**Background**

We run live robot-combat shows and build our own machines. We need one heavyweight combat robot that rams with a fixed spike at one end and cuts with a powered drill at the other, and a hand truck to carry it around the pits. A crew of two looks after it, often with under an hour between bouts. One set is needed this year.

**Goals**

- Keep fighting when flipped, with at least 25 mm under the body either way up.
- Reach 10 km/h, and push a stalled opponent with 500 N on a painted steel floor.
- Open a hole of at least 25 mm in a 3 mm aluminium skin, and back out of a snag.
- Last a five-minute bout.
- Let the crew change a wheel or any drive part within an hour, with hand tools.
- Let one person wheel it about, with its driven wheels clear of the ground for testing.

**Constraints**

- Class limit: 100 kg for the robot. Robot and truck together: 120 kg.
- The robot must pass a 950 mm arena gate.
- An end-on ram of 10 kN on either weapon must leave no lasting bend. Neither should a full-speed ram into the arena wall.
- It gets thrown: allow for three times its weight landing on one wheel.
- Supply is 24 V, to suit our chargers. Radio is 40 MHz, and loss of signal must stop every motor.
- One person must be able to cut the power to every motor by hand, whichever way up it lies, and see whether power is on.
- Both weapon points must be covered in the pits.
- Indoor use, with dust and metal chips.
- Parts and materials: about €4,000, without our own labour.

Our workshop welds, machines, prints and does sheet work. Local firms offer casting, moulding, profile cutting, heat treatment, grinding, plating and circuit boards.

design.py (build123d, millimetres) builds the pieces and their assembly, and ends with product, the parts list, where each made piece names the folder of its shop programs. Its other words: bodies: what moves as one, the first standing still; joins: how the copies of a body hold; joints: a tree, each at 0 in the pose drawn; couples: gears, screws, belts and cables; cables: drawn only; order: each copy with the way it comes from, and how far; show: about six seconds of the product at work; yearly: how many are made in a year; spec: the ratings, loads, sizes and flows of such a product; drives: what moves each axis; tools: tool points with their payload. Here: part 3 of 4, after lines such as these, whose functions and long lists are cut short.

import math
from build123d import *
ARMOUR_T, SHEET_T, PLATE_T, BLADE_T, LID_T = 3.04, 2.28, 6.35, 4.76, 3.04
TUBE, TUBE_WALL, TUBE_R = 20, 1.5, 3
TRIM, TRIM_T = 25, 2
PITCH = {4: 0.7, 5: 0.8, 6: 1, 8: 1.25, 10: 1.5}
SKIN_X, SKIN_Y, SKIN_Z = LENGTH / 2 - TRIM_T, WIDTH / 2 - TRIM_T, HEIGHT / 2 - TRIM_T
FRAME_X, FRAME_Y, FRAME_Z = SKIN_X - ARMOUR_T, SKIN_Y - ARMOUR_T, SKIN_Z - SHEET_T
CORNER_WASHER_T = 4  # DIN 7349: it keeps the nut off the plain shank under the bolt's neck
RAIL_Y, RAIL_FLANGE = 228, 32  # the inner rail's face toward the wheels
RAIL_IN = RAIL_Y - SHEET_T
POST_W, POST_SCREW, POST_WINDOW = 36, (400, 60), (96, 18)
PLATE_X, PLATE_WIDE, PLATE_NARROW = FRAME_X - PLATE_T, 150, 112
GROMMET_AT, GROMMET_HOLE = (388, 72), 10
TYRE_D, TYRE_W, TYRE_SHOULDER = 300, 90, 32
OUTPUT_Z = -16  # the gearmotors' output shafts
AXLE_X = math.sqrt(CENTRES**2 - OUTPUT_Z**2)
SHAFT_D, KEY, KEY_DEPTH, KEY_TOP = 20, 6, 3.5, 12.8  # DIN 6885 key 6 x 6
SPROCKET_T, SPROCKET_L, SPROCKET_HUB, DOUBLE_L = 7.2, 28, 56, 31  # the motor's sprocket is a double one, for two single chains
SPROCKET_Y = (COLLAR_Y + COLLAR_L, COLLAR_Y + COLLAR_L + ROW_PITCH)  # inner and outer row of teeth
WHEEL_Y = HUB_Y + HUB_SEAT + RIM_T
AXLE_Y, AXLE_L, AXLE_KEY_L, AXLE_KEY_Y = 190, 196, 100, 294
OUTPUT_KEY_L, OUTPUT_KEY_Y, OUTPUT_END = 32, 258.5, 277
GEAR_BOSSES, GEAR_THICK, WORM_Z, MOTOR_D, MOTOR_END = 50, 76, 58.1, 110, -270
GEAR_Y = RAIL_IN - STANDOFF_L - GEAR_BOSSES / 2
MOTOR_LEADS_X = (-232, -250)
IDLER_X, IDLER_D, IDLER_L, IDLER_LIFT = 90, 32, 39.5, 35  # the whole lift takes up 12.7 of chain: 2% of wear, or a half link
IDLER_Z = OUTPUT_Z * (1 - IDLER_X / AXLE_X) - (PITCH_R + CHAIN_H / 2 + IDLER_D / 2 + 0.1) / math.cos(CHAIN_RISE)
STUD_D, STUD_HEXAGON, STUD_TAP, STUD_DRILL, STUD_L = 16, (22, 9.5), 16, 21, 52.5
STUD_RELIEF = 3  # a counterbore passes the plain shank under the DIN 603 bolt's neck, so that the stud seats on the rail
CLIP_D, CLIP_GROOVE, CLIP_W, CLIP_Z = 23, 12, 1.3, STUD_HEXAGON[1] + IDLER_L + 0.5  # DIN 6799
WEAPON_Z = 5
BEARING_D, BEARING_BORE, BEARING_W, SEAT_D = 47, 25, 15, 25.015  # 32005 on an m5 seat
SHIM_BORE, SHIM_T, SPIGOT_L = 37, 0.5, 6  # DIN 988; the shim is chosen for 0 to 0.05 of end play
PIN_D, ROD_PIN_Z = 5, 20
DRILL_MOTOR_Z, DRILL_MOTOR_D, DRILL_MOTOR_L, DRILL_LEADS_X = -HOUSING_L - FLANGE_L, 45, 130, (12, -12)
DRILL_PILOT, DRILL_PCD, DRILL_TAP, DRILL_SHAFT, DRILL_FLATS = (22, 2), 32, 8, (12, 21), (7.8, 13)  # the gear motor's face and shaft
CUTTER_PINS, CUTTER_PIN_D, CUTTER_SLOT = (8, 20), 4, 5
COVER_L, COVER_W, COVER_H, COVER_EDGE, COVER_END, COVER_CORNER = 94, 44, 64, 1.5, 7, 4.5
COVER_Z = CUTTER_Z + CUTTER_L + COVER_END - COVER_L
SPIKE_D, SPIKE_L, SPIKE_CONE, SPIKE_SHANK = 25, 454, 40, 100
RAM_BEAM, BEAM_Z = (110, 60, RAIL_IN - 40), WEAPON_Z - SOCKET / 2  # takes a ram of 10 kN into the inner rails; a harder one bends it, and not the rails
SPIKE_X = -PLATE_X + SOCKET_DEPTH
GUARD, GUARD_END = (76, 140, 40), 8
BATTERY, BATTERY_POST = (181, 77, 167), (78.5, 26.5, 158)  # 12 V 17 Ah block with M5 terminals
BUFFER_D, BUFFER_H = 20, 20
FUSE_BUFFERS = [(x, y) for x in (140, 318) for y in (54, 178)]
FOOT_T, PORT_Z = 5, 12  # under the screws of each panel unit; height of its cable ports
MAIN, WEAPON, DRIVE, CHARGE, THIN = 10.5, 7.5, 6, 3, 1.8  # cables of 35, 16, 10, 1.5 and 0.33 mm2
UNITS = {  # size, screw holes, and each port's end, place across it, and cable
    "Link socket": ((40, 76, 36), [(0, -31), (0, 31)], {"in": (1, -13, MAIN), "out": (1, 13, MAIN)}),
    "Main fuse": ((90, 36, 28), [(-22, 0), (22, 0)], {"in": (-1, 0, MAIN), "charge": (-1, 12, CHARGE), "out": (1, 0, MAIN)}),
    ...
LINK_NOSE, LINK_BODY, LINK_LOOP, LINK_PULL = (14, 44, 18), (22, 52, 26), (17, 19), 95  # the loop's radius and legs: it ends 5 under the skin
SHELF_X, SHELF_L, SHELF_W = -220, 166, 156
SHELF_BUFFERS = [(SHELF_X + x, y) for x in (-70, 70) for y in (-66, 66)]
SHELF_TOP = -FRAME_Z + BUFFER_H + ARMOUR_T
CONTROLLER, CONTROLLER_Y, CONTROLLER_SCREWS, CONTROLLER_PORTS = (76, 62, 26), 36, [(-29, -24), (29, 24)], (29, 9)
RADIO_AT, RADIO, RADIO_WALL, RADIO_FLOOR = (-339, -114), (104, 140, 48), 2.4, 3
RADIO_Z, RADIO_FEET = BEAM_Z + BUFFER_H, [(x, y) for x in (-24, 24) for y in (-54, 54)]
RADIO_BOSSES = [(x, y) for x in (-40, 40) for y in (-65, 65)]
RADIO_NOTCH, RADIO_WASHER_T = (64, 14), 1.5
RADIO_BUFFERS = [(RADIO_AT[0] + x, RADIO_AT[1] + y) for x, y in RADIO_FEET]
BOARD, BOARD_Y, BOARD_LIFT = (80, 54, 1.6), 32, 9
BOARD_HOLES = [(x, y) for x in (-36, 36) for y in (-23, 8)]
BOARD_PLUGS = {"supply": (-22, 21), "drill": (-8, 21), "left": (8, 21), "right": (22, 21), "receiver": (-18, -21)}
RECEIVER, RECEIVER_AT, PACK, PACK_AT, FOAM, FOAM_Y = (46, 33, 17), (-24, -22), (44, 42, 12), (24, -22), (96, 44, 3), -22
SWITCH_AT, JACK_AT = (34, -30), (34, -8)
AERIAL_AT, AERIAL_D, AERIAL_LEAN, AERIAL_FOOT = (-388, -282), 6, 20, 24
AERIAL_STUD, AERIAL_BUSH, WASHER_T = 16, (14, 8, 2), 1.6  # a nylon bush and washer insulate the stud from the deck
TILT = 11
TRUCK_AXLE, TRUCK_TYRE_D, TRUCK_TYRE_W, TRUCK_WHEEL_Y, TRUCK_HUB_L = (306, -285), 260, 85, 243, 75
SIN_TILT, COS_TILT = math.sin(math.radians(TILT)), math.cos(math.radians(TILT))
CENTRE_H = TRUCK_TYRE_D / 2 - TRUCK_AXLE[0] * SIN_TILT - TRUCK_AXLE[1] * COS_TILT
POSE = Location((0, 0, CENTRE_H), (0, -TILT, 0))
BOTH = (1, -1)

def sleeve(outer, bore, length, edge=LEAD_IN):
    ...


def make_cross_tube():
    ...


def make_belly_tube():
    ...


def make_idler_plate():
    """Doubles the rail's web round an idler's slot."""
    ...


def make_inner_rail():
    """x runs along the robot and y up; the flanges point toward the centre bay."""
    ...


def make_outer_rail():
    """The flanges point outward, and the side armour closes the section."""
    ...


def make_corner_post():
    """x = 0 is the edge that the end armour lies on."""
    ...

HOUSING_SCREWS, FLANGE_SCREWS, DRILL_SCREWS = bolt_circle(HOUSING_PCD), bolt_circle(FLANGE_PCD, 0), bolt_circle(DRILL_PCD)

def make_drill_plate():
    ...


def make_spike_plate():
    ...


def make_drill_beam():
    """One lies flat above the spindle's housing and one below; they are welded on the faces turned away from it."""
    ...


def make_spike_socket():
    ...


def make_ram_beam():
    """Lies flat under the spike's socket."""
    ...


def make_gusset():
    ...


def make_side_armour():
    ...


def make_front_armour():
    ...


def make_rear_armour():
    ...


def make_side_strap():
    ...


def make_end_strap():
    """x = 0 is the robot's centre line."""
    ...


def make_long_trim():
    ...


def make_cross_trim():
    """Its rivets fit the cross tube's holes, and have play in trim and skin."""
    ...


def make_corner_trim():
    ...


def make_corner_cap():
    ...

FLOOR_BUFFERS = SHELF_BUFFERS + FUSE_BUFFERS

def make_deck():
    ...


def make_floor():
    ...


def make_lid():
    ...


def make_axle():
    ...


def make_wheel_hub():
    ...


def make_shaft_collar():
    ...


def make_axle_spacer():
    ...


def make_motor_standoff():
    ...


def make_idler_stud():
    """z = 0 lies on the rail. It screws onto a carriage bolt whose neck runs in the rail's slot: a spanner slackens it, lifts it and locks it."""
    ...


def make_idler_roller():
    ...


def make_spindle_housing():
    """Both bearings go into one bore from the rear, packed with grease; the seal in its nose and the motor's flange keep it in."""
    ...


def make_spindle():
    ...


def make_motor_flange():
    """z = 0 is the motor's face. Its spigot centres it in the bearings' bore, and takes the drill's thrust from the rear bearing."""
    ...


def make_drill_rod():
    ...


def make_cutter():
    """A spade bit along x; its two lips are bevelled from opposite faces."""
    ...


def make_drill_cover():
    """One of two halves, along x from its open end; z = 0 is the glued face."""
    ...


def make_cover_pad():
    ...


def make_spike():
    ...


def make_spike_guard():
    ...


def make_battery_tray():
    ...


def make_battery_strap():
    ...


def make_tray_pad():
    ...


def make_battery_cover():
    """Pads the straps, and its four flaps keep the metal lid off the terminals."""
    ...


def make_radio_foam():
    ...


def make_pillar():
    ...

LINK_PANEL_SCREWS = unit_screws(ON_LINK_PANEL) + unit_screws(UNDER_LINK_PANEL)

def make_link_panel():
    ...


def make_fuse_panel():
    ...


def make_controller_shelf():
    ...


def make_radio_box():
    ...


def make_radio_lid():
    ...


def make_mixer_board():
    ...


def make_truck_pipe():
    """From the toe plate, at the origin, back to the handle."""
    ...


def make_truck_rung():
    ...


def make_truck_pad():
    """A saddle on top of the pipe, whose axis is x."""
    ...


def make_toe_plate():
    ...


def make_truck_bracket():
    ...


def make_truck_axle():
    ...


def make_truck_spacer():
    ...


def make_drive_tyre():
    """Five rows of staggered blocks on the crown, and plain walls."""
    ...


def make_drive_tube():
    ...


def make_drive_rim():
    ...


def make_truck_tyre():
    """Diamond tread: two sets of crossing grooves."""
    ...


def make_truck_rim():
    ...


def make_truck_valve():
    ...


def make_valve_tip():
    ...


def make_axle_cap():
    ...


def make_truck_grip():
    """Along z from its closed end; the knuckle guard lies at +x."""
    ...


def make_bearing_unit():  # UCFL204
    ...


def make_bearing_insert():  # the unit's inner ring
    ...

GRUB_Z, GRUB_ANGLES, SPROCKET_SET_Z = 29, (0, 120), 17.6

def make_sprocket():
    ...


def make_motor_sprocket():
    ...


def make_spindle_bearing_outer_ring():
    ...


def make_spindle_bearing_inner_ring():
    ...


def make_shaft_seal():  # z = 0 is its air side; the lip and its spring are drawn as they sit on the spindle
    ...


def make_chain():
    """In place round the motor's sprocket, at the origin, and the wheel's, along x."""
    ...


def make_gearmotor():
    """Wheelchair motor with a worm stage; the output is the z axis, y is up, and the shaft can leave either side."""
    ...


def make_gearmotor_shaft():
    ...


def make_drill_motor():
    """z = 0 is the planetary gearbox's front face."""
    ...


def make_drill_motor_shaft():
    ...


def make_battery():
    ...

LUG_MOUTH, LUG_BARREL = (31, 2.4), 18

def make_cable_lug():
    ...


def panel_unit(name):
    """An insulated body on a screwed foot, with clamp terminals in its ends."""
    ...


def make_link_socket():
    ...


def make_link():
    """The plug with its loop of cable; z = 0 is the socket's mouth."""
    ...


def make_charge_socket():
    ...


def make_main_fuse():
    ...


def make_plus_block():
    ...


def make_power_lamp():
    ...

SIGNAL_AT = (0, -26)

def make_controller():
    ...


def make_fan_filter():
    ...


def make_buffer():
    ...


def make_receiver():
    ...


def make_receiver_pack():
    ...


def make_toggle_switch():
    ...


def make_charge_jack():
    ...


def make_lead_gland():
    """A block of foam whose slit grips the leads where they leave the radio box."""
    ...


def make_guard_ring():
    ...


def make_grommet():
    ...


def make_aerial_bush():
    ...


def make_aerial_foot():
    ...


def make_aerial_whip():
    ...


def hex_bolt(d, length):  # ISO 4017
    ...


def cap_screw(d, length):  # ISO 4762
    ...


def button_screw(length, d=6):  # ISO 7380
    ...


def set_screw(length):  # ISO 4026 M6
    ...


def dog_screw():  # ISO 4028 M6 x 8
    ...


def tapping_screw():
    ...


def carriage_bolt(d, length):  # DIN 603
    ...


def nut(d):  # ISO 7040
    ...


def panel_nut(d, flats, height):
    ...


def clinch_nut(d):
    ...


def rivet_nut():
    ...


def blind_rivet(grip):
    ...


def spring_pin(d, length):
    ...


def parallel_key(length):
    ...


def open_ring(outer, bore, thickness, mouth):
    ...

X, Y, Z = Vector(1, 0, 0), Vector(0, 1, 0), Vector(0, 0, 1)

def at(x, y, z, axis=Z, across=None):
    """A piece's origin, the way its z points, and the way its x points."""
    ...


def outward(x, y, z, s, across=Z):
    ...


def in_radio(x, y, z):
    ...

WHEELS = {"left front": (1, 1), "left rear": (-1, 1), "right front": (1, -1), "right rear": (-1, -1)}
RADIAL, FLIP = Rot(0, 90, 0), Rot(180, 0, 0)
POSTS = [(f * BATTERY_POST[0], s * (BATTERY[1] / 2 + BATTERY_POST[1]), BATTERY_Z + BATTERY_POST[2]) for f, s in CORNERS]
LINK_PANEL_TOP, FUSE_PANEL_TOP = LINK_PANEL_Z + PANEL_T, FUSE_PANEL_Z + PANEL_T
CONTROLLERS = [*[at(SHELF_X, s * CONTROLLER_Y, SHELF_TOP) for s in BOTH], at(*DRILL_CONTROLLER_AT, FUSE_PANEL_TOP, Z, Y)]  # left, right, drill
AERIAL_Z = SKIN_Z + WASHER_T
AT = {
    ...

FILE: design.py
    "Buffer": [at(x, y, -FRAME_Z) for x, y in FLOOR_BUFFERS] + [at(x, y, BEAM_Z) for x, y in RADIO_BUFFERS],
    "Buffer screw": [at(x, y, -SKIN_Z, -Z) for x, y in FLOOR_BUFFERS] + [at(x, y, SHELF_TOP) for x, y in SHELF_BUFFERS],
    "Mount screw": [at(x, y, FUSE_PANEL_TOP) for x, y in FUSE_BUFFERS],
    "Controller shelf": [at(SHELF_X, 0, SHELF_TOP - ARMOUR_T)],
    "Controller": CONTROLLERS,
    "Fan filter": [p * Pos(0, 0, CONTROLLER[2] + 10) for p in CONTROLLERS],
    "Radio box": [in_radio(0, 0, 0)],
    "Radio washer": [in_radio(x, y, RADIO_FLOOR) for x, y in RADIO_FEET],
    "Box screw": [at(x, y, BEAM_Z - BLADE_T, -Z) for x, y in RADIO_BUFFERS] + [in_radio(x, y, RADIO_FLOOR + RADIO_WASHER_T) for x, y in RADIO_FEET],
    "Lead gland": [in_radio(0, (RADIO[1] - RADIO_WALL) / 2, RADIO[2] - RADIO_NOTCH[1] / 2)],
    "Radio foam": [in_radio(0, FOAM_Y, RADIO_FLOOR)],
    "Receiver": [in_radio(*RECEIVER_AT, RADIO_FLOOR + FOAM[2])],
    "Receiver pack": [in_radio(*PACK_AT, RADIO_FLOOR + FOAM[2])],
    "Mixer board": [in_radio(0, BOARD_Y, RADIO_FLOOR + BOARD_LIFT)],
    "Radio lid": [in_radio(0, 0, RADIO[2])],
    "Radio switch": [in_radio(*SWITCH_AT, RADIO[2] + RADIO_FLOOR)],
    "Switch nut": [in_radio(*SWITCH_AT, RADIO[2] + RADIO_FLOOR)],
    "Charge jack": [in_radio(*JACK_AT, RADIO[2] + RADIO_FLOOR)],
    "Jack nut": [in_radio(*JACK_AT, RADIO[2]) * FLIP],
    "Radio screw": [in_radio(x, BOARD_Y + y, RADIO_FLOOR + BOARD_LIFT + BOARD[2]) for x, y in BOARD_HOLES] + [in_radio(x, y, RADIO[2] + RADIO_FLOOR) for x, y in RADIO_BOSSES],
    "Grommet": [outward(-GROMMET_AT[0], RAIL_IN, GROMMET_AT[1], -1)],
    "Aerial bush": [at(*AERIAL_AT, SKIN_Z)],
    "Aerial foot": [at(*AERIAL_AT, AERIAL_Z)],
    "Aerial whip": [at(*AERIAL_AT, AERIAL_Z + 2) * Rot(0, AERIAL_LEAN, 0) * Pos(0, 0, AERIAL_FOOT)],
    "Aerial washer": [at(*AERIAL_AT, FRAME_Z, -Z)],
    "Aerial nut": [at(*AERIAL_AT, FRAME_Z - WASHER_T, -Z)],
}


def copies(name, piece):
    return [POSE * place * piece for place in AT[name]]


if __name__ == "__main__":
    assembly = Compound(children=[
        *copies("Truck pipe", make_truck_pipe()),  # Truck pipe
        *copies("Truck rung", make_truck_rung()),  # Truck rung
        *copies("Truck pad", make_truck_pad()),  # Truck pad
        *copies("Toe plate", make_toe_plate()),  # Toe plate
        *copies("Truck bracket", make_truck_bracket()),  # Truck bracket
        *copies("Truck axle", make_truck_axle()),  # Truck axle
        *copies("Truck spacer", make_truck_spacer()),  # Truck spacer
        *copies("Truck rim", make_truck_rim()),  # Truck rim
        *copies("Truck tyre", make_truck_tyre()),  # Truck tyre
        *copies("Truck valve", make_truck_valve()),  # Truck valve
        *copies("Valve tip", make_valve_tip()),  # Valve tip
        *copies("Axle cap", make_axle_cap()),  # Axle cap
        *copies("Truck grip", make_truck_grip()),  # Truck grip
        *copies("Inner rail", make_inner_rail()),  # Inner rail
        *copies("Idler plate", make_idler_plate()),  # Idler plate
        *copies("Cross tube", make_cross_tube()),  # Cross tube
        *copies("Belly tube", make_belly_tube()),  # Belly tube
        *copies("Corner post", make_corner_post()),  # Corner post
        *copies("Drill plate", make_drill_plate()),  # Drill plate
        *copies("Spike plate", make_spike_plate()),  # Spike plate
        *copies("Drill beam", make_drill_beam()),  # Drill beam
        *copies("Spike socket", make_spike_socket()),  # Spike socket
        *copies("Ram beam", make_ram_beam()),  # Ram beam
        *copies("Gusset", make_gusset()),  # Gusset
        *copies("Outer rail", make_outer_rail()),  # Outer rail
        *copies("Rail screw", cap_screw(6, 10)),  # Rail screw
        *copies("Rail nut", clinch_nut(6)),  # Rail nut
        *copies("Edge nut", clinch_nut(4)),  # Edge nut
        *copies("Wall nut", clinch_nut(4)),  # Wall nut
        *copies("Shelf nut", clinch_nut(4)),  # Shelf nut
        *copies("Deck nut", clinch_nut(6)),  # Deck nut
        *copies("Rivet nut", rivet_nut()),  # Rivet nut
        *copies("Bearing unit", make_bearing_unit()),  # Bearing unit
        *copies("Bearing insert", make_bearing_insert()),  # Bearing insert
        *copies("Grub screw", set_screw(5)),  # Grub screw
        *copies("Dog screw", dog_screw()),  # Dog screw
        *copies("Inner bearing bolt", hex_bolt(10, 30)),  # Inner bearing bolt
        *copies("Inner bearing nut", nut(10)),  # Inner bearing nut
        *copies("Outer bearing bolt", hex_bolt(10, 30)),  # Outer bearing bolt
        *copies("Outer bearing nut", nut(10)),  # Outer bearing nut
        *copies("Gearmotor", make_gearmotor()),  # Gearmotor
        *copies("Gearmotor shaft", make_gearmotor_shaft()),  # Gearmotor shaft
        *copies("Motor standoff", make_motor_standoff()),  # Motor standoff
        *copies("Motor bolt", hex_bolt(8, 130)),  # Motor bolt
        *copies("Motor nut", nut(8)),  # Motor nut
        *copies("Output key", parallel_key(OUTPUT_KEY_L)),  # Output key
        *copies("Shaft collar", make_shaft_collar()),  # Shaft collar
        *copies("Sprocket", make_sprocket()),  # Sprocket
        *copies("Motor sprocket", make_motor_sprocket()),  # Motor sprocket
        *copies("Sprocket screw", set_screw(12)),  # Sprocket screw
        *copies("Chain", make_chain()),  # Chain
        *copies("Axle", make_axle()),  # Axle
        *copies("Axle key", parallel_key(AXLE_KEY_L)),  # Axle key
        *copies("Axle spacer", make_axle_spacer()),  # Axle spacer
        *copies("Wheel hub", make_wheel_hub()),  # Wheel hub
        *copies("Hub screw", set_screw(10)),  # Hub screw
        *copies("Drive rim", make_drive_rim()),  # Drive rim
        *copies("Drive tyre", make_drive_tyre()),  # Drive tyre
        *copies("Drive tube", make_drive_tube()),  # Drive tube
        *copies("Rim bolt", hex_bolt(8, 16)),  # Rim bolt
        *copies("Idler stud", make_idler_stud()),  # Idler stud
        *copies("Idler roller", make_idler_roller()),  # Idler roller
        *copies("Idler clip", open_ring(CLIP_D, CLIP_GROOVE, CLIP_W, 10.4)),  # Idler clip
        *copies("Idler bolt", carriage_bolt(10, 20)),  # Idler bolt
        *copies("Spindle housing", make_spindle_housing()),  # Spindle housing
        *copies("Spindle", make_spindle()),  # Spindle
        *copies("Housing screw", cap_screw(6, 20)),  # Housing screw
        *copies("Spindle bearing outer ring", make_spindle_bearing_outer_ring()),  # Spindle bearing outer ring
        *copies("Spindle bearing inner ring", make_spindle_bearing_inner_ring()),  # Spindle bearing inner ring
        *copies("Shim ring", sleeve(BEARING_D - 0.1, SHIM_BORE, SHIM_T, 0)),  # Shim ring
        *copies("Shaft seal", make_shaft_seal()),  # Shaft seal
        *copies("Drill motor", make_drill_motor()),  # Drill motor
        *copies("Drill motor shaft", make_drill_motor_shaft()),  # Drill motor shaft
        *copies("Motor flange", make_motor_flange()),  # Motor flange
        *copies("Face screw", cap_screw(4, 12)),  # Face screw
        *copies("Flange screw", cap_screw(5, 30)),  # Flange screw
        *copies("Spindle pin", spring_pin(PIN_D, 24)),  # Spindle pin
        *copies("Drill rod", make_drill_rod()),  # Drill rod
        *copies("Cutter", make_cutter()),  # Cutter
        *copies("Cutter pin", spring_pin(CUTTER_PIN_D, 16)),  # Cutter pin
        *copies("Drill cover", make_drill_cover()),  # Drill cover
        *copies("Cover pad", make_cover_pad()),  # Cover pad
        *copies("Spike", make_spike()),  # Spike
        *copies("Spike bolt", hex_bolt(8, 55)),  # Spike bolt
        *copies("Spike nut", nut(8)),  # Spike nut
        *copies("Spike guard", make_spike_guard()),  # Spike guard
        *copies("Guard ring", make_guard_ring()),  # Guard ring
        *copies("Side armour", make_side_armour()),  # Side armour
        *copies("Side strap", make_side_strap()),  # Side strap
        *copies("Front armour", make_front_armour()),  # Front armour
        *copies("Rear armour", make_rear_armour()),  # Rear armour
        *copies("End strap", make_end_strap()),  # End strap
        *copies("Strap bolt", carriage_bolt(6, 16)),  # Strap bolt
        *copies("Strap nut", nut(6)),  # Strap nut
        *copies("Plate bolt", carriage_bolt(6, 25)),  # Plate bolt
        *copies("Plate nut", nut(6)),  # Plate nut
        *copies("Corner bolt", carriage_bolt(10, 25)),  # Corner bolt
        *copies("Corner washer", sleeve(25, 10.5, CORNER_WASHER_T, 0)),  # Corner washer
        *copies("Corner nut", nut(10)),  # Corner nut
        *copies("Floor", make_floor()),  # Floor
        *copies("Floor screw", button_screw(12)),  # Floor screw
        *copies("Deck", make_deck()),  # Deck
        *copies("Lid", make_lid()),  # Lid
        *copies("Lid screw", button_screw(12)),  # Lid screw
        *copies("Long trim", make_long_trim()),  # Long trim
        *copies("Cross trim", make_cross_trim()),  # Cross trim
        *copies("Corner trim", make_corner_trim()),  # Corner trim
        *copies("Corner cap", make_corner_cap()),  # Corner cap
        *copies("Armour rivet", blind_rivet(TRIM_T + ARMOUR_T)),  # Armour rivet
        *copies("Tube rivet", blind_rivet(TRIM_T + SHEET_T + TUBE_WALL)),  # Tube rivet
        *copies("Wall rivet", blind_rivet(TRIM_T + ARMOUR_T + TUBE_WALL)),  # Wall rivet
        *copies("Cap rivet", blind_rivet(2 * TRIM_T + ARMOUR_T)),  # Cap rivet
        *copies("Edge screw", button_screw(10, 4)),  # Edge screw
        *copies("Corner screw", button_screw(8, 4)),  # Corner screw
        *copies("Cap screw", button_screw(12, 4)),  # Cap screw
        *copies("Battery tray", make_battery_tray()),  # Battery tray
        *copies("Tray pad", make_tray_pad()),  # Tray pad
        *copies("Battery", make_battery()),  # Battery
        *copies("Battery strap", make_battery_strap()),  # Battery strap
        *copies("Battery cover", make_battery_cover()),  # Battery cover
        *copies("Battery screw", cap_screw(6, 20)),  # Battery screw
        *copies("Cable lug", make_cable_lug()),  # Cable lug
        *copies("Terminal bolt", hex_bolt(5, 10)),  # Terminal bolt
        *copies("Pillar", make_pillar()),  # Pillar
        *copies("Pillar screw", button_screw(16)),  # Pillar screw
        *copies("Panel washer", sleeve(12, 6.4, WASHER_T, 0)),  # Panel washer
        *copies("Panel screw", button_screw(20)),  # Panel screw
        *copies("Link panel", make_link_panel()),  # Link panel
        *copies("Fuse panel", make_fuse_panel()),  # Fuse panel
        *copies("Link socket", make_link_socket()),  # Link socket
        *copies("Main fuse", make_main_fuse()),  # Main fuse
        *copies("Plus block", make_plus_block()),  # Plus block
        *copies("Minus block", panel_unit("Minus block")),  # Minus block
        *copies("Charge socket", make_charge_socket()),  # Charge socket
        *copies("Power lamp", make_power_lamp()),  # Power lamp
        *copies("Unit screw", cap_screw(4, 12)),  # Unit screw
        *copies("Link", make_link()),  # Link
        *copies("Buffer", make_buffer()),  # Buffer
        *copies("Buffer screw", button_screw(8)),  # Buffer screw
        *copies("Mount screw", button_screw(14)),  # Mount screw
        *copies("Controller shelf", make_controller_shelf()),  # Controller shelf
        *copies("Controller", make_controller()),  # Controller
        *copies("Fan filter", make_fan_filter()),  # Fan filter
        *copies("Radio box", make_radio_box()),  # Radio box
        *copies("Radio washer", sleeve(20, 6.4, RADIO_WASHER_T, 0)),  # Radio washer
        *copies("Box screw", button_screw(10)),  # Box screw
        *copies("Lead gland", make_lead_gland()),  # Lead gland
        *copies("Radio foam", make_radio_foam()),  # Radio foam
        *copies("Receiver", make_receiver()),  # Receiver
        *copies("Receiver pack", make_receiver_pack()),  # Receiver pack
        *copies("Mixer board", make_mixer_board()),  # Mixer board
        *copies("Radio lid", make_radio_lid()),  # Radio lid
        *copies("Radio switch", make_toggle_switch()),  # Radio switch
        *copies("Switch nut", panel_nut(6, 8, 1.6)),  # Switch nut
        *copies("Charge jack", make_charge_jack()),  # Charge jack
        *copies("Jack nut", panel_nut(8, 13, 4)),  # Jack nut
        *copies("Radio screw", tapping_screw()),  # Radio screw
        *copies("Grommet", make_grommet()),  # Grommet
        *copies("Aerial bush", make_aerial_bush()),  # Aerial bush
        *copies("Aerial foot", make_aerial_foot()),  # Aerial foot
        *copies("Aerial whip", make_aerial_whip()),  # Aerial whip
        *copies("Aerial washer", sleeve(12, 6.4, WASHER_T, 0)),  # Aerial washer
        *copies("Aerial nut", nut(6)),  # Aerial nut
    ])


# ---- The product

def point(*p):
    return [round(v, 3) for v in (POSE * Pos(*p)).position]


def way(vector):
    return [round(v, 6) for v in Vector(vector).rotate(Axis.Y, -TILT)]

def every(*kinds):
    return [f"{kind}-{i + 1}" for kind in kinds for i in range(len(AT[kind]))]


def some(kind, *numbers):
    return [f"{kind}-{i}" for i in numbers]


def thread(d, start, end, male=False, pitch=None):
    return {"male": male, "d": d, "pitch": pitch or PITCH[d], "from": list(start), "to": list(end)}


def unit(name, material, finish, grams, *threads, **more):
    return {"bought": name, "material": material, "finish": finish, "grams": grams, **({"threads": list(threads)} if threads else {}), **more}


def carriage(d, length, grams, grade=4.6):
    return unit(f"carriage bolt M{d} x {length}, DIN 603, class {grade}, zinc plated", "zinc steel", "zinc steel", grams, thread(d, (0, 0, -length), (0, 0, 1 - d), True))


def rivet(length):
    return unit(f"blind rivet 4 x {length}, dome, aluminium", "aluminium AlMg3.5", "aluminium", 0.4 + 0.04 * length, set=True)


STEEL, SHEET_ALU, BAR_ALU, ANGLE_ALU, TOUGH = "mild steel S235", "aluminium 5052-H32", "aluminium 6061-T6", "aluminium 6063-T6", "alloy steel 42CrMo4"
CENTRE_FRAME = ("Inner rail", "Idler plate", "Cross tube", "Belly tube", "Corner post", "Drill plate", "Spike plate", "Drill beam", "Spike socket", "Ram beam", "Gusset")
TRUCK_FRAME = ("Truck pipe", "Truck rung", "Toe plate", "Truck bracket", "Truck axle")
MADE = [  # pieces, material, finish
    ((*CENTRE_FRAME, "Outer rail", "Battery tray", "Battery strap"), STEEL, "#c4c6c8 paint"),
    ((*TRUCK_FRAME, "Truck spacer"), STEEL, "black paint"),
    (("Side armour", "Front armour", "Rear armour", "Side strap", "End strap", "Floor", "Lid", "Controller shelf"), SHEET_ALU, "aluminium"),
    (("Deck",), SHEET_ALU, "#7a5c48 paint"),
    (("Long trim", "Cross trim", "Corner trim", "Corner cap"), ANGLE_ALU, "aluminium"),
    (("Wheel hub", "Shaft collar", "Axle spacer", "Motor standoff", "Pillar", "Spindle housing", "Motor flange"), BAR_ALU, "aluminium"),
    (("Idler stud",), "steel C45", "bright steel"),
    (("Axle", "Spindle", "Drill rod", "Spike"), TOUGH, "bright steel"),  # the axles quenched and tempered to a yield of 750 MPa
    (("Cutter",), "tool steel O1", "bright steel"),
    (("Idler roller",), "acetal (POM)", "white plastic"),
    (("Link panel", "Fuse panel"), "phenolic laminate", "#6b3a1e plastic"),
    (("Tray pad", "Battery cover", "Truck pad"), "rubber", "black rubber"),
    (("Radio foam", "Cover pad"), "foam", "grey foam"),
    (("Radio box", "Radio lid"), "PETG", "grey plastic"),
    (("Spike guard",), "PETG", "#c0281e plastic"),
    (("Drill cover",), "pine", "pine"),
    (("Mixer board",), "FR4", "green plastic"),
]
TAPPED = {
    "Corner post": [thread(6, (POST_SCREW[0] - FRAME_X, s * POST_SCREW[1], 0), (POST_SCREW[0] - FRAME_X, s * POST_SCREW[1], PLATE_T)) for s in BOTH],
    "Idler stud": [thread(10, (0, 0, STUD_RELIEF), (0, 0, STUD_TAP))],
}
STANDARD = {  # every screw without a nylon-insert nut goes in with medium threadlocker
    "ISO4762 M6x10": ["Rail screw"], "ISO4762 M6x20": ["Housing screw", "Battery screw"], "ISO4762 M5x30": ["Flange screw"], "ISO4762 M4x12": ["Unit screw", "Face screw"],
    "ISO4017 M10x30": ["Inner bearing bolt", "Outer bearing bolt"], "ISO4017 M8x130": ["Motor bolt"], "ISO4017 M8x55": ["Spike bolt"], "ISO4017 M8x16": ["Rim bolt"], "ISO4017 M5x10": ["Terminal bolt"],
    "ISO7380 M6x8": ["Buffer screw"], "ISO7380 M6x10": ["Box screw"], "ISO7380 M6x12": ["Floor screw", "Lid screw"], "ISO7380 M6x14": ["Mount screw"], "ISO7380 M6x16": ["Pillar screw"], "ISO7380 M6x20": ["Panel screw"],
    "ISO7380 M4x8": ["Corner screw"], "ISO7380 M4x10": ["Edge screw"], "ISO7380 M4x12": ["Cap screw"], "TAPPING 2.9x9.5": ["Radio screw"],
    "ISO4026 M6x5": ["Grub screw"], "ISO4026 M6x10": ["Hub screw"], "ISO4026 M6x12": ["Sprocket screw"],
    "ISO7040 M10": ["Inner bearing nut", "Outer bearing nut", "Corner nut"], "ISO7040 M8": ["Motor nut", "Spike nut"], "ISO7040 M6": ["Strap nut", "Plate nut", "Aerial nut"], "ISO4035 M8x1": ["Jack nut"],
    "ISO7089 M6": ["Panel washer"], "NYLON M6": ["Aerial washer"], "CLINCH M6": ["Rail nut", "Deck nut"], "CLINCH M4": ["Edge nut", "Wall nut", "Shelf nut"], "DIN6799 12": ["Idler clip"],
    "ORING 25x3": ["Guard ring"], "JACK 5.5x2.1": ["Charge jack"],
}
DRIVE_WHEEL, TRUCK_WHEEL = "pneumatic wheel 3.50-5, 300 x 90, block tread, steel rim with four bolt holes", "sack truck wheel 3.00-4, 260 x 85, plastic rim, plain bore 20"
FLANGE_UNIT, TAPER_BEARING = "two-bolt flange bearing unit UCFL204, bore 20", "taper roller bearing 32005, 25 x 47 x 15"
GEARMOTOR = "wheelchair gear motor 24 V 800 W with suppression capacitors, worm gearbox 25:1, 30 N m at 200 rpm, 220 rpm unloaded"
DRILL_MOTOR = "drill motor 24 V 450 W with suppression capacitors and face-mounted planetary gearbox 24:1, 900 rpm, shaft 12 with two flats"
LINK_SET = "removable link 300 A, main isolating switch: two-pole connector with sprung detent contacts, and its shorting plug"
AERIAL = "whip aerial 40 MHz, steel wire in a nylon sleeve, on a spring foot with M6 stud"
BOUGHT = {
    "Truck rim": unit(TRUCK_WHEEL, "PP", "#d42a1c plastic", 260),
    "Truck tyre": unit(TRUCK_WHEEL, "rubber", "black rubber", 1100),
    "Truck valve": unit(TRUCK_WHEEL, "rubber", "black rubber", 8),
    "Valve tip": unit(TRUCK_WHEEL, "brass", "brass", 3),
    "Axle cap": unit("push-on dome cap for a 20 mm axle", "zinc steel", "blackened steel", 8),
    "Truck grip": unit("sack truck grip with knuckle guard, for 27 mm tube", "TPE", "#d42a1c plastic", 95),
    "Drive rim": unit(DRIVE_WHEEL, STEEL, "grey paint", 660),
    "Drive tyre": unit(DRIVE_WHEEL, "rubber", "#666059 rubber", 1150),
    "Drive tube": unit(DRIVE_WHEEL, "butyl rubber", "black rubber", 200, flexible=True),
    "Bearing unit": unit(FLANGE_UNIT, "cast iron", "green paint", 388),
    "Bearing insert": unit(FLANGE_UNIT, "bearing steel 100Cr6", "bright steel", 72,
                           *[thread(6, *[Vector(r, 0, GRUB_Z).rotate(Axis.Z, angle) for r in (SHAFT_D / 2, 14)]) for angle in GRUB_ANGLES]),
    "Dog screw": unit("set screw with dog point ISO 4028 M6 x 8, with nylon locking patch", "steel", "blackened steel", 1, thread(6, (0, 0, 0), (0, 0, -5), True)),
    "Spindle bearing outer ring": unit(TAPER_BEARING, "bearing steel 100Cr6", "ground steel", 36),
    "Spindle bearing inner ring": unit(TAPER_BEARING, "bearing steel 100Cr6", "ground steel", 74),
    "Shaft seal": unit("rotary shaft seal 25 x 40 x 7, type A, nbr", "rubber", "black rubber", 11.8),
    "Shim ring": unit("shim ring DIN 988 37 x 47 x 0.5", "steel", "bright steel", 2.6),
    "Gearmotor": unit(GEARMOTOR, "steel", "black paint", 6400),
    "Gearmotor shaft": unit(GEARMOTOR, "steel", "bright steel", 1100),
    "Sprocket": unit("sprocket 08B-1, 18 teeth, bore 20, keyway 6", "steel C45", "blackened steel", 500, thread(6, (KEY_TOP, 0, SPROCKET_SET_Z), (SPROCKET_HUB / 2, 0, SPROCKET_SET_Z))),
    "Motor sprocket": unit("double sprocket for two single chains 08B-1, 18 teeth, bore 20, keyway 6", "steel C45", "blackened steel", 700,
                           thread(6, (KEY_TOP, 0, DOUBLE_L / 2), (SPROCKET_HUB / 2, 0, DOUBLE_L / 2))),
    "Chain": unit("roller chain 08B-1, simplex, 50 pitches", "steel", "dark steel", 445),
    "Axle key": unit("parallel key DIN6885 A 6 x 6 x 100, steel C45", "steel C45", "bright steel", 28),
    "Output key": unit("parallel key DIN6885 A 6 x 6 x 32, steel C45", "steel C45", "bright steel", 9),
    "Spindle pin": unit("slotted spring pin ISO 8752 5 x 24, heavy duty", "spring steel", "blackened spring steel", 2.2),
    "Cutter pin": unit("slotted spring pin ISO 8752 4 x 16, heavy duty", "spring steel", "blackened spring steel", 1),
    "Drill motor": unit(DRILL_MOTOR, "steel", "zinc steel", 720, *[thread(4, (x, y, 0), (x, y, -DRILL_TAP)) for x, y in DRILL_SCREWS]),
    "Drill motor shaft": unit(DRILL_MOTOR, "steel", "bright steel", 55),
    "Strap bolt": carriage(6, 16, 6.2), "Plate bolt": carriage(6, 25, 7.8), "Corner bolt": carriage(10, 25, 24.5), "Idler bolt": carriage(10, 20, 22, 8.8),
    "Corner washer": unit("thick plain washer DIN 7349 M10, 10.5 x 25 x 4, zinc plated", "zinc steel", "zinc steel", 12.7),
    "Armour rivet": rivet(10), "Tube rivet": rivet(10), "Wall rivet": rivet(12), "Cap rivet": rivet(12),
    "Rivet nut": unit("blind rivet nut M6, flat head, sheet 0.5-3, steel", "zinc steel", "zinc steel", 4.3, thread(6, (0, 0, -7.5), (0, 0, -14))),
    "Battery": unit("sealed lead-acid battery 12 V 17 Ah, high rate, 300 A for 10 s, M5 terminals", "lead", "dark grey plastic", 5800,
                    *[thread(5, (f * BATTERY_POST[0], *BATTERY_POST[1:]), (f * BATTERY_POST[0], BATTERY_POST[1], BATTERY_POST[2] - 10)) for f in BOTH]),
    "Cable lug": unit("crimp ring terminal 35 mm2, M5, 300 A", "copper", "tin", 13),
    "Main fuse": unit("fuse 300 A 32 V in a covered holder, with a 10 A fused outlet for charging", "PA6", "black plastic", 120),
    "Link socket": unit(LINK_SET, "PC", "#c0281e plastic", 110),
    "Link": unit(LINK_SET, "PC", "#c0281e plastic", 100),
    "Charge socket": unit("keyed two-pole charging socket 24 V 30 A on a screwed base", "PA6", "yellow plastic", 30),
    "Plus block": unit("fused distribution block 300 A 32 V, with fuses 80 A, 80 A, 125 A and 2 A, red", "PA6", "#c0281e plastic", 160),
    "Minus block": unit("terminal block 300 A, eight ways, black", "PA6", "black plastic", 130),
    "Power lamp": unit("LED pilot lamp 24 V 0.5 W on a screwed base", "PC", "green plastic", 18),
    "Controller": unit("brushed motor speed controller 24 V 120 A, reversing, with adjustable current limit, fan and failsafe", "aluminium", "black plastic", 180),
    "Fan filter": unit("fan filter 40 x 40 x 4, open-cell foam with a self-adhesive rim", "foam", "grey foam", 0.4),
    "Buffer": unit("rubber buffer mount 20 x 20 M6, two tapped holes", "rubber", "black rubber", 17, thread(6, (0, 0, 0), (0, 0, 6)), thread(6, (0, 0, BUFFER_H), (0, 0, BUFFER_H - 6))),
    "Receiver": unit("radio receiver 40 MHz, 4 channels, 4.8 V, with failsafe", "ABS", "black plastic", 28),
    "Receiver pack": unit("NiMH receiver battery 4.8 V 800 mAh, with a resettable 2 A fuse", "steel", "blue plastic", 55),
    "Radio washer": unit("penny washer M6, 20 x 1.5", "zinc steel", "zinc steel", 3.3),
    "Lead gland": unit("slit foam cable entry strip 64 x 14 x 6, self-adhesive", "foam", "grey foam", 0.4),
    "Radio switch": unit("miniature toggle switch 3 A, M6 x 0.75 bush", "zinc steel", "chrome", 4.5, thread(6, (0, 0, -3), (0, 0, 5), True, 0.75)),
    "Switch nut": unit("panel nut M6 x 0.75, 8 across flats", "brass", "chrome", 0.4, thread(6, (0, 0, 0), (0, 0, 1.6), pitch=0.75)),
    "Grommet": unit("rubber grommet, bore 6, for a 10 mm hole", "rubber", "black rubber", 0.4),
    "Aerial bush": unit("nylon shoulder washer M6, flange 14 x 1.6, shoulder 8 x 2", "PA6", "black plastic", 0.3),
    "Aerial foot": unit(AERIAL, "steel", "blackened steel", 15, thread(6, (0, 0, -AERIAL_STUD), (0, 0, 0), True)),
    "Aerial whip": unit(AERIAL, "steel", "white plastic", 19),
}
PIECES = {name: {"folder": name.lower().replace(" ", "_"), "material": material, "finish": finish, **({"threads": TAPPED[name]} if name in TAPPED else {})} for kinds, material, finish in MADE for name in kinds}
PIECES |= {name: {"bought": size} for size, kinds in STANDARD.items() for name in kinds} | BOUGHT

SIDES = {"left": 1, "right": -1}
NUMBERED = list(enumerate(WHEELS, 1))
SIDE_OF = {i: 1 if WHEELS[name][1] > 0 else 2 for i, name in NUMBERED}
TRUCK = every(*TRUCK_FRAME, "Truck pad", "Truck spacer", "Axle cap", "Truck grip")
MOVING = {
    **{f"{side} truck wheel": [f"{kind}-{i}" for kind in ("Truck rim", "Truck tyre", "Truck valve", "Valve tip")] for i, side in enumerate(SIDES, 1)},
    **{f"{name} wheel": [f"{kind}-{i}" for kind in ("Axle", "Axle key", "Shaft collar", "Sprocket", "Sprocket screw", "Axle spacer", "Wheel hub", "Hub screw", "Drive rim", "Drive tyre", "Drive tube", "Dog screw")]
       + some("Bearing insert", i, i + 6) + some("Grub screw", 2 * i - 1, 2 * i) + some("Rim bolt", *range(4 * i - 3, 4 * i + 1)) for i, name in NUMBERED},
    **{f"{side} drive": [f"{kind}-{i}" for kind in ("Gearmotor shaft", "Output key", "Motor sprocket")] + [f"{kind}-{i + 4}" for kind in ("Shaft collar", "Bearing insert", "Sprocket screw")]
       + some("Grub screw", 2 * i + 7, 2 * i + 8) for i, side in enumerate(SIDES, 1)},
    **{f"{name} idler": [f"Idler roller-{i}"] for i, name in NUMBERED},
    "drill": every("Spindle", "Spindle bearing inner ring", "Drill motor shaft", "Spindle pin", "Drill rod", "Cutter", "Cutter pin"),
    "drill cover": every("Drill cover", "Cover pad"), "spike guard": every("Spike guard", "Guard ring"), "upper link": ["Link-1"], "lower link": ["Link-2"],
}
BODIES = {"truck": TRUCK, "robot": [c for c in every(*AT) if c not in TRUCK and not any(c in body for body in MOVING.values())], **MOVING}


def joined(kind, first, second):
    return [[a, b, kind] for a, b in zip(first, second, strict=True)]


JOINS = [  # the welds are MIG fillets
    *[[tube, rail, "weld"] for tube in every("Cross tube", "Belly tube") for rail in every("Inner rail")],
    *[[f"Corner post-{i}", f"Cross tube-{k + (WHEELS[name][0] < 0)}", "weld"] for i, name in NUMBERED for k in (1, 3)],
    *joined("weld", ["Drill plate-1", "Spike plate-1"] * 2, every("Cross tube")),
    *[[beam, part, "weld"] for beam in every("Drill beam") for part in every("Drill plate", "Inner rail")],
    *joined("weld", every("Spike socket", "Ram beam", "Gusset"), 4 * ["Spike plate-1"]),
    *joined("weld", every("Inner rail", "Spike socket", "Gusset"), 3 * ["Ram beam-1"] + ["Spike socket-1", "Ram beam-1"]),
    *joined("weld", every("Idler plate"), some("Inner rail", 1, 1, 2, 2)),
    *[[part, pipe, "weld"] for part in every("Truck rung", "Toe plate") for pipe in every("Truck pipe")],
    *joined("weld", every("Truck bracket") * 2, every("Truck pipe") + 2 * ["Truck axle-1"]),
    *joined("press", every("Axle cap", "Truck grip"), 2 * ["Truck axle-1"] + every("Truck pipe")),
    *joined("press", every("Rail nut", "Deck nut", "Shelf nut"), 6 * ["Inner rail-1"] + 6 * ["Inner rail-2"] + 4 * ["Deck-1"] + 4 * ["Controller shelf-1"]),
    *joined("press", every("Edge nut", "Wall nut"), 14 * ["Outer rail-1"] + 14 * ["Outer rail-2"] + 4 * ["Front armour-1"] + 4 * ["Rear armour-1"]),
    *joined("crimp", every("Rivet nut"), some("Belly tube", 1, 2, 1, 2)),  # each is pulled up into a bulge behind the wall
    *joined("press", every("Spindle bearing inner ring", "Shaft seal"), 2 * ["Spindle-1"] + ["Spindle housing-1"]),
    *joined("press", every("Spindle pin", "Cutter pin"), ["Spindle-1", "Drill rod-1", "Drill rod-1"]),
    *joined("glue", every("Cover pad", "Tray pad", "Radio foam", "Lead gland", "Receiver", "Receiver pack"), every("Drill cover", "Battery tray", "Radio box", "Radio box", "Radio foam", "Radio foam")),  # double-sided tape
    *joined("glue", every("Truck pad"), some("Truck pipe", 1, 1, 2, 2)),  # contact adhesive
    *joined("glue", every("Fan filter"), every("Controller")),
    ["Drill cover-1", "Drill cover-2", "glue"],
]


def hinge(name, on, place, axis):
    return {"name": name, "type": "hinge", "on": on, "moves": name, "at": point(*place), "axis": way(axis)}


def laid_aside(name, f, rear, height):
    z = height / 2 - (CENTRE_H + (rear + f * PULL) * SIN_TILT) / COS_TILT
    return {"name": name, "type": "turn-slide", "on": "truck", "moves": name, "at": point(rear, -f * 300, (z + WEAPON_Z) / 2), "axis": way(f * X),
            "range": {"slide": [0, PULL], "turn": [0, 180]}, "loose": True, "after": {f"{name}.slide": PULL}}


SWING_R, EASE, RUN, PULL = 10700, 52, 600, 110
SWING_X = (TYRE_D / 2 + SWING_R * (1 - COS_TILT) - CENTRE_H) / SIN_TILT
COVERS = ("drill cover", "spike guard")
COVERS_OFF = {f"{name}.slide": PULL for name in COVERS}
COVERS_DOWN = {f"{name}.turn": 180 for name in COVERS}
JOINTS = [
    *[hinge(f"{side} drive", "robot", (0, s * RAIL_Y, OUTPUT_Z), Y) for side, s in SIDES.items()],
    *[hinge(f"{name} wheel", "robot", (f * AXLE_X, s * WHEEL_Y, 0), Y) for name, (f, s) in WHEELS.items()],
    *[hinge(f"{name} idler", "robot", (f * IDLER_X, s * SPROCKET_Y[0], IDLER_Z), Y) for name, (f, s) in WHEELS.items()],
    {**hinge("drill", "robot", (PLATE_X, 0, WEAPON_Z), X), "after": COVERS_OFF},
    laid_aside("drill cover", 1, PLATE_X + COVER_Z, COVER_H),
    laid_aside("spike guard", -1, SPIKE_X - SPIKE_L - GUARD_END, GUARD[0]),
    *[{"name": name, "type": "slide", "on": "robot", "moves": name, "at": point(*place.position), "axis": way(u * Z), "range": [0, LINK_PULL], "comes_out": True,
       "holds_by": [f"Link-{i}", f"Link socket-{i}"]} for i, name, place, u in zip((1, 2), ("upper link", "lower link"), AT["Link"], BOTH)],
    {"name": "unload", "type": "turn-slide", "on": "truck", "moves": "robot", "at": point(SWING_X, 0, SWING_R), "axis": [-1, 0, 0], "about": [0, 1, 0],
     "range": {"slide": [EASE - RUN, EASE], "turn": [0, TILT]}, "lifts_off": True, "comes_out": True,
     "after": {**COVERS_OFF, **COVERS_DOWN, "unload.slide": EASE, "unload.turn": TILT}},
    *[hinge(f"{side} truck wheel", "truck", (TRUCK_AXLE[0], s * TRUCK_WHEEL_Y, TRUCK_AXLE[1]), Y) for side, s in SIDES.items()],
]

# Electrics
# 24 V rail, 280 A at most: two high-rate 12 V 17 Ah batteries in series, 35 mm2 cable, 300 A fuse, two pull-out links in series, plus and minus blocks.
#   Either link stops drives and drill: one pulls straight out through the lid, the other through the floor; a lamp beside each shows that power is on.
#   Left and right gearmotor: 41 A at 30 N m; each has an 80 A fuse, 10 mm2 cable and a 120 A controller, which brakes it, and whose limit is set to 80 A, 60 N m.
#   Drill motor: 24 A at 4 N m; 125 A fuse, 16 mm2 cable and a third controller, which ramps it up, reverses it out of a snag, and holds it to 120 A, 20 N m.
#   Behind a 2 A fuse, by 0.33 mm2 silicone wire (AWG 22, for JST XH contacts): the two lamps, 20 mA each, and the mixer board, 0.06 A, which makes its own 5 V.
#   Charging, with the links out: keyed socket under the lid's front window, 10 A fuse, 1.5 mm2.
# 4.8 V rail: NiMH pack with its fuse, charging jack and toggle switch under the lid's rear window, receiver, 30 mA. The receiver sends throttle, steering,
#   drill and invert to the mixer, which sends a servo pulse to each controller, and stops all three motors when the signal is lost.
#   The mixer's chip is programmed through the header on its board; that firmware is not part of this design


def lead(d, colour, *corners):
    """A cable along straight runs, with a bend of over three diameters at each corner."""
    corners, through = [Vector(c) for c in corners], []
    runs = [(b - a).normalized() for a, b in zip(corners, corners[1:])]
    for corner, before, after in zip(corners[1:], runs, runs[1:]):
        leg = 3.3 * d * math.tan(math.radians(before.get_angle(after)) / 2)
        through += [(corner - before * leg, before), (corner + after * leg, after)]
    through = [(corners[0], runs[0]), *through, (corners[-1], runs[-1])]
    return {"d": d, "finish": f"{colour} plastic", "through": [["robot", point(*p), way(run)] for p, run in through]}


def port(name, which, copy=0):
    (long, _, _), _, ports = UNITS[name]
    end, y, _ = ports[which]
    return tuple((AT[name][copy] * Pos(end * (long / 2 - 2.5), y, PORT_Z)).position)


def terminal(controller, end, pole):
    return tuple((CONTROLLERS[controller] * Pos(end * CONTROLLER_PORTS[0], pole * CONTROLLER_PORTS[1], CONTROLLER[2] - 2.5)).position)


def signal(controller):
    return tuple((CONTROLLERS[controller] * Pos(*SIGNAL_AT, CONTROLLER[2] - 2.5)).position)


def plug(name, shift=0):
    return tuple(in_radio(BOARD_PLUGS[name][0] + shift, BOARD_Y + BOARD_PLUGS[name][1], RADIO_FLOOR + BOARD_LIFT + BOARD[2]).position)


def above(p, z):
    return p[0], p[1], z


def ahead(p, x):
    return x, p[1], p[2]


def feed(colour, start, rise, lane, turn, end):
    """From a block, between battery and left gearmotor, to a drive's controller."""
    return lead(DRIVE, colour, start, ahead(start, rise), (rise - 55, *lane), (turn, *lane), (turn, end[1], lane[1]), above(end, lane[1]), end)


def drill_feed(colour, start, end):
    return lead(WEAPON, colour, start, ahead(start, 326), (326, start[1], -18), above(end, -18), end)


def drill_lead(colour, tab, z, end):
    start = (PLATE_X + DRILL_MOTOR_Z - DRILL_MOTOR_L - 10, 0, WEAPON_Z + tab)
    return lead(WEAPON, colour, start, ahead(start, 140), (140, 62, z), above(end, z), end)


def lamp_lead(colour, start, number, end):
    """Under the drill motor, and round the link panel's front edge; four lie side by side."""
    rise, z, x = 252 + 3 * number, -39 + 3 * number, 327 + 3 * number
    return lead(THIN, colour, start, ahead(start, rise), (rise, start[1], z), (rise, -60, z), (x, -60, z), (x, end[1], z), ahead(end, x), end)


def overhead(d, colour, start, lane, end):
    """Over the batteries, between their straps, to the mixer."""
    y, z = lane
    return lead(d, colour, *start, above(start[-1], z), (start[-1][0], y, z), (-170, y, z), (-260, y - 30, 80), (end[0], y - 30, 80), (end[0], y - 30, NOTCH), above(end, NOTCH), end)


def motor_leads(controller, s):
    gland, near, far = OUTPUT_Z + WORM_Z - MOTOR_D / 2 - 4, terminal(controller, -1, s), terminal(controller, -1, -s)
    return [lead(DRIVE, colour, start, above(start, high), (x, s * y, high), (x, s * y, low), (x, s * GEAR_Y, low), (x, s * GEAR_Y, gland))
            for colour, start, x, y, high, low in (("red", near, MOTOR_LEADS_X[1], 87, -30, -72), ("black", far, MOTOR_LEADS_X[0], 92, -15, -62))]


NOTCH, PACK_TOP, AERIAL_X = RADIO_Z + RADIO[2] - RADIO_NOTCH[1] / 2, RADIO_Z + RADIO_FLOOR + FOAM[2] + PACK[2], RADIO_AT[0] + RECEIVER_AT[0]
LUG_X, LUG_Y, LUG_Z = BATTERY_POST[0] + LUG_MOUTH[0] - LUG_BARREL + 4.5, POSTS[0][1], POSTS[0][2] + LUG_MOUTH[1]
SOCKETS = tuple((AT["Receiver"][0] * Pos(6, 10, RECEIVER[2] - 2)).position)
SWITCH_X, SWITCH_Y, SWITCH_Z = (AT["Radio switch"][0] * Pos(0, 0, -18)).position
JACK_X, JACK_Y, JACK_Z = (AT["Charge jack"][0] * Pos(0, 0, -13)).position
CABLES = [
    lead(MAIN, "red", (-LUG_X, LUG_Y, LUG_Z), (-148, LUG_Y, LUG_Z), (-148, -LUG_Y, LUG_Z), (-LUG_X, -LUG_Y, LUG_Z)),
    lead(MAIN, "red", (LUG_X, -LUG_Y, LUG_Z), (134, -LUG_Y, LUG_Z), ahead(port("Main fuse", "in"), 184), port("Main fuse", "in")),
    lead(MAIN, "red", port("Main fuse", "out"), ahead(port("Main fuse", "out"), 348), (348, -175, LINK_PANEL_TOP + PORT_Z), (200, -175, LINK_PANEL_TOP + PORT_Z),
         ahead(port("Link socket", "in"), 160), port("Link socket", "in")),
    lead(MAIN, "red", port("Link socket", "out"), ahead(port("Link socket", "out"), 142), ahead(port("Link socket", "in", 1), 194), port("Link socket", "in", 1)),
    lead(MAIN, "red", port("Link socket", "out", 1), ahead(port("Link socket", "out", 1), 182), ahead(port("Plus block", "in"), 155), port("Plus block", "in")),
    lead(MAIN, "black", (LUG_X, LUG_Y, LUG_Z), (146, LUG_Y, LUG_Z), ahead(port("Minus block", "in"), 158), port("Minus block", "in")),
    lead(CHARGE, "red", port("Main fuse", "charge"), port("Charge socket", "plus")),
    lead(CHARGE, "black", port("Charge socket", "minus"), ahead(port("Charge socket", "minus"), 130), (130, -98, 44), (130, 178, 44), ahead(port("Minus block", "charge"), 175), port("Minus block", "charge")),
    feed("red", port("Plus block", "left"), 170, (84, -14), -115, terminal(0, 1, -1)),
    feed("red", port("Plus block", "right"), 150, (84, -22), -125, terminal(1, 1, -1)),
    feed("black", port("Minus block", "right"), 150, (92, -22), -135, terminal(1, 1, 1)),
    feed("black", port("Minus block", "left"), 137, (92, -30), -145, terminal(0, 1, 1)),
    *motor_leads(0, 1), *motor_leads(1, -1),
    drill_feed("red", port("Plus block", "drill"), terminal(2, 1, -1)), drill_feed("black", port("Minus block", "drill"), terminal(2, 1, 1)),
    drill_lead("red", DRILL_LEADS_X[0], 25, terminal(2, -1, -1)), drill_lead("black", DRILL_LEADS_X[1], 10, terminal(2, -1, 1)),
    lamp_lead("red", port("Plus block", "lower"), 0, port("Power lamp", "plus", 1)), lamp_lead("black", port("Minus block", "lower"), 1, port("Power lamp", "minus", 1)),
    lamp_lead("red", port("Plus block", "upper"), 2, port("Power lamp", "plus")), lamp_lead("black", port("Minus block", "upper"), 3, port("Power lamp", "minus")),
    overhead(THIN, "red", [port("Plus block", "mixer"), ahead(port("Plus block", "mixer"), 252)], (6, 95), plug("supply", -1.25)),
    overhead(THIN, "black", [port("Minus block", "mixer"), ahead(port("Minus block", "mixer"), 255)], (2, 95), plug("supply", 1.25)),
    overhead(2, "orange", [signal(2)], (-3, 95), plug("drill")),
    *[lead(2, "orange", plug(side), above(plug(side), NOTCH), (plug(side)[0], y, NOTCH), (SHELF_X, y, NOTCH), above(signal(k), NOTCH), signal(k)) for k, (side, y) in enumerate(zip(SIDES, (-26, -36)))],
    lead(2.5, "grey", SOCKETS, above(SOCKETS, RADIO_Z + 38), above(plug("receiver"), RADIO_Z + 38), plug("receiver")),
    lead(1.2, "red", (SWITCH_X - 4.5, SWITCH_Y, PACK_TOP), (SWITCH_X - 4.5, SWITCH_Y, SWITCH_Z)),
    lead(1.2, "red", (SWITCH_X, SWITCH_Y, SWITCH_Z), (SWITCH_X, SWITCH_Y, RADIO_Z + 24), (-332, -128, RADIO_Z + 24), (-332, -128, RADIO_Z + 36), (SOCKETS[0] + 10, SOCKETS[1], RADIO_Z + 36), (SOCKETS[0] + 10, *SOCKETS[1:])),
    lead(1.2, "black", (-325, -120, PACK_TOP), (-325, -120, RADIO_Z + 40), (SOCKETS[0] + 7, SOCKETS[1], RADIO_Z + 40), (SOCKETS[0] + 7, *SOCKETS[1:])),
    *[lead(1.2, colour, (JACK_X + x, JACK_Y, PACK_TOP), (JACK_X + x, JACK_Y, JACK_Z)) for colour, x in (("red", -2), ("black", 2))],
    lead(1.5, "white", (AERIAL_X, RADIO_AT[1] + RECEIVER_AT[1] - RECEIVER[1] / 2, RADIO_Z + 18), (AERIAL_X, -170, RADIO_Z + 18), (AERIAL_X, -170, NOTCH), (AERIAL_X, -195, NOTCH),
         (-GROMMET_AT[0], -205, GROMMET_AT[1]), (*AERIAL_AT, GROMMET_AT[1]), (*AERIAL_AT, AERIAL_Z - AERIAL_STUD)),
]


def along(names, travel, axis=Z, then=()):
    """Steps for copies that each come in along an axis of their own; "then" is the rest of their way out."""
    steps = {}
    for name in names:
        kind, number = name.rsplit("-", 1)
        place = AT[kind][int(number) - 1]
        steps.setdefault(tuple(v + 0.0 for v in way((place * Pos(axis)).position - place.position)), []).append(name)
    if then:
        return [{"put": put, "path": [[travel * v for v in side], *map(way, then)]} for side, put in steps.items()]
    return [{"put": put, "from": list(side), "travel": travel} for side, put in steps.items()]


def each(kind, travel, axis=Z):
    return along(every(kind), travel, axis)


def bring(names, *moves):
    return {"put": names, "path": [way(move) for move in moves]}


def aside(name, steps, *moves):
    return [{"group": name, "steps": steps}, bring(["@" + name], *moves)]


def screwed(*kinds):
    return [step for kind, travel in kinds for step in each(kind, travel)]


UP = 300 * Z


def side_drive(i, s):
    """Gearmotor, axles, chains, wheels and outer rail of one side."""
    pair, bolts = (2 * i - 1, 2 * i), range(4 * i - 3, 4 * i + 1)
    shafts, outer = (*pair, i + 4), (2 * i + 5, 2 * i + 6)
    return [
        *[bring([f"Bearing unit-{k}", f"Bearing insert-{k}"], -s * 60 * Y) for k in shafts],
        *[step for kind in ("Inner bearing bolt", "Inner bearing nut") for step in along(some(kind, *[2 * k - n for k in shafts for n in (1, 0)]), 35)],
        *along(some("Idler bolt", *pair), 50, then=[UP]), *along(some("Idler stud", *pair), 30),
        *along(some("Axle", *pair), 60), *along(some("Grub screw", *bolts), 8, then=[-s * 25 * Y, UP]),
        *along(some("Motor bolt", *bolts), 135), *along(some("Motor standoff", *bolts), 135),
        bring([f"Gearmotor-{i}", f"Gearmotor shaft-{i}"], -s * 92 * Y, UP),
        *along(some("Motor nut", *bolts), 20),
        *along(some("Grub screw", 2 * i + 7, 2 * i + 8), 8, then=[-s * 12 * Y, UP]), *along(some("Shaft collar", *shafts), 170),
        *along(some("Axle key", *pair) + [f"Output key-{i}"], 10),
        bring([f"Sprocket-{pair[0]}", f"Axle spacer-{pair[1]}", f"Motor sprocket-{i}"], s * 150 * Y),
        bring([f"Sprocket-{pair[1]}", f"Axle spacer-{pair[0]}"], s * 150 * Y),
        *along(some("Sprocket screw", *shafts), 20),
        *along(some("Idler roller", *pair), 60), *along(some("Idler clip", *pair), 15, -X),
        {"put": some("Chain", *pair), "in_place": "wound"},
        *along(some("Wheel hub", *pair), 100), *along(some("Hub screw", *pair), 15),
        *[bring([f"{kind}-{k}" for kind in ("Drive rim", "Drive tyre", "Drive tube")], s * 120 * Y) for k in pair],
        *along(some("Rim bolt", *range(8 * i - 7, 8 * i + 1)), 20),
        *aside(f"outer rail {i}", [
            {"put": [f"Outer rail-{i}"]}, *along(every("Edge nut")[14 * i - 14:14 * i], 10),
            *[bring([f"Bearing unit-{k}", f"Bearing insert-{k}"], -s * 40 * Y) for k in outer],
            *along(some("Outer bearing bolt", *bolts), 35), *along(some("Outer bearing nut", *bolts), 25), *along(some("Dog screw", *pair), 12)], s * 60 * Y),
        *along(some("Rail screw", *bolts), 30),
    ]


def end_wall(armour, i, f):
    bolts = range(4 * i + 3, 4 * i + 7)
    return aside(armour.lower(), [{"put": every(armour)}, *along(every("Wall nut")[4 * i - 4:4 * i], 10),
                                  *along(some("End strap", 2 * i - 1, 2 * i), 20), *along(some("Strap bolt", *bolts), 20), *along(some("Strap nut", *bolts), 15)], f * 60 * X)


def side_wall(i, s):
    bolts, corners = range(3 * i - 2, 3 * i + 1), (2 * i - 1, 2 * i)
    return aside(f"side armour {i}", [{"put": [f"Side armour-{i}"]}, *along([f"Side strap-{i}"], 20), *along(some("Strap bolt", *bolts) + some("Corner bolt", *corners), 25),
                                      *along(some("Corner washer", *corners), 25), *along(some("Strap nut", *bolts) + some("Corner nut", *corners), 20)], s * 40 * Y)


def with_nuts(kind, nuts, *moves):
    """Clinch nuts are pressed into a piece while it is still loose."""
    return aside(kind.lower(), [{"put": every(kind)}, *each(nuts, 10)], *moves)


BUFFER_COUNT, LINK_SCREW_COUNT = len(FLOOR_BUFFERS), len(LINK_PANEL_SCREWS)
ORDER = [
    # centre frame
    {"put": every("Inner rail")}, *each("Rail nut", 10),
    *[bring([f"Belly tube-{i}"], 10 * Z, f * 340 * X) for i, f in enumerate(BOTH, 1)], *along(every("Idler plate"), 40, then=[UP]),
    *each("Cross tube", 40, -Y), *each("Corner post", 30, -Z), *each("Ram beam", 130, -X), *each("Drill beam", 100, -X), *each("Drill plate", 30), *each("Spike plate", 30),
    bring(every("Spike socket"), 10 * Z, 60 * X, UP), *[bring([gusset], 60 * Y, 30 * X, u * UP) for gusset, u in zip(every("Gusset"), BOTH)],
    *each("Rivet nut", 20),
    *side_drive(1, 1), *side_drive(2, -1),
    # drill
    {"group": "drill drive", "steps": [{"put": every("Motor flange")}, bring(every("Drill motor", "Drill motor shaft"), -30 * X), *each("Face screw", 35)]},
    {"group": "spindle", "steps": [{"put": every("Spindle")}, *[bring([f"Spindle bearing outer ring-{i}", f"Spindle bearing inner ring-{i}"], f * 60 * X) for i, f in enumerate(BOTH, 1)]]},
    *aside("spindle unit", [
        {"put": every("Spindle housing")}, bring(["@spindle"], -125 * X), *each("Shaft seal", 35, -Z), *each("Shim ring", 25, -Z),
        bring(["@drill drive"], -30 * X), *each("Flange screw", 35)], -118 * X, 200 * Z),
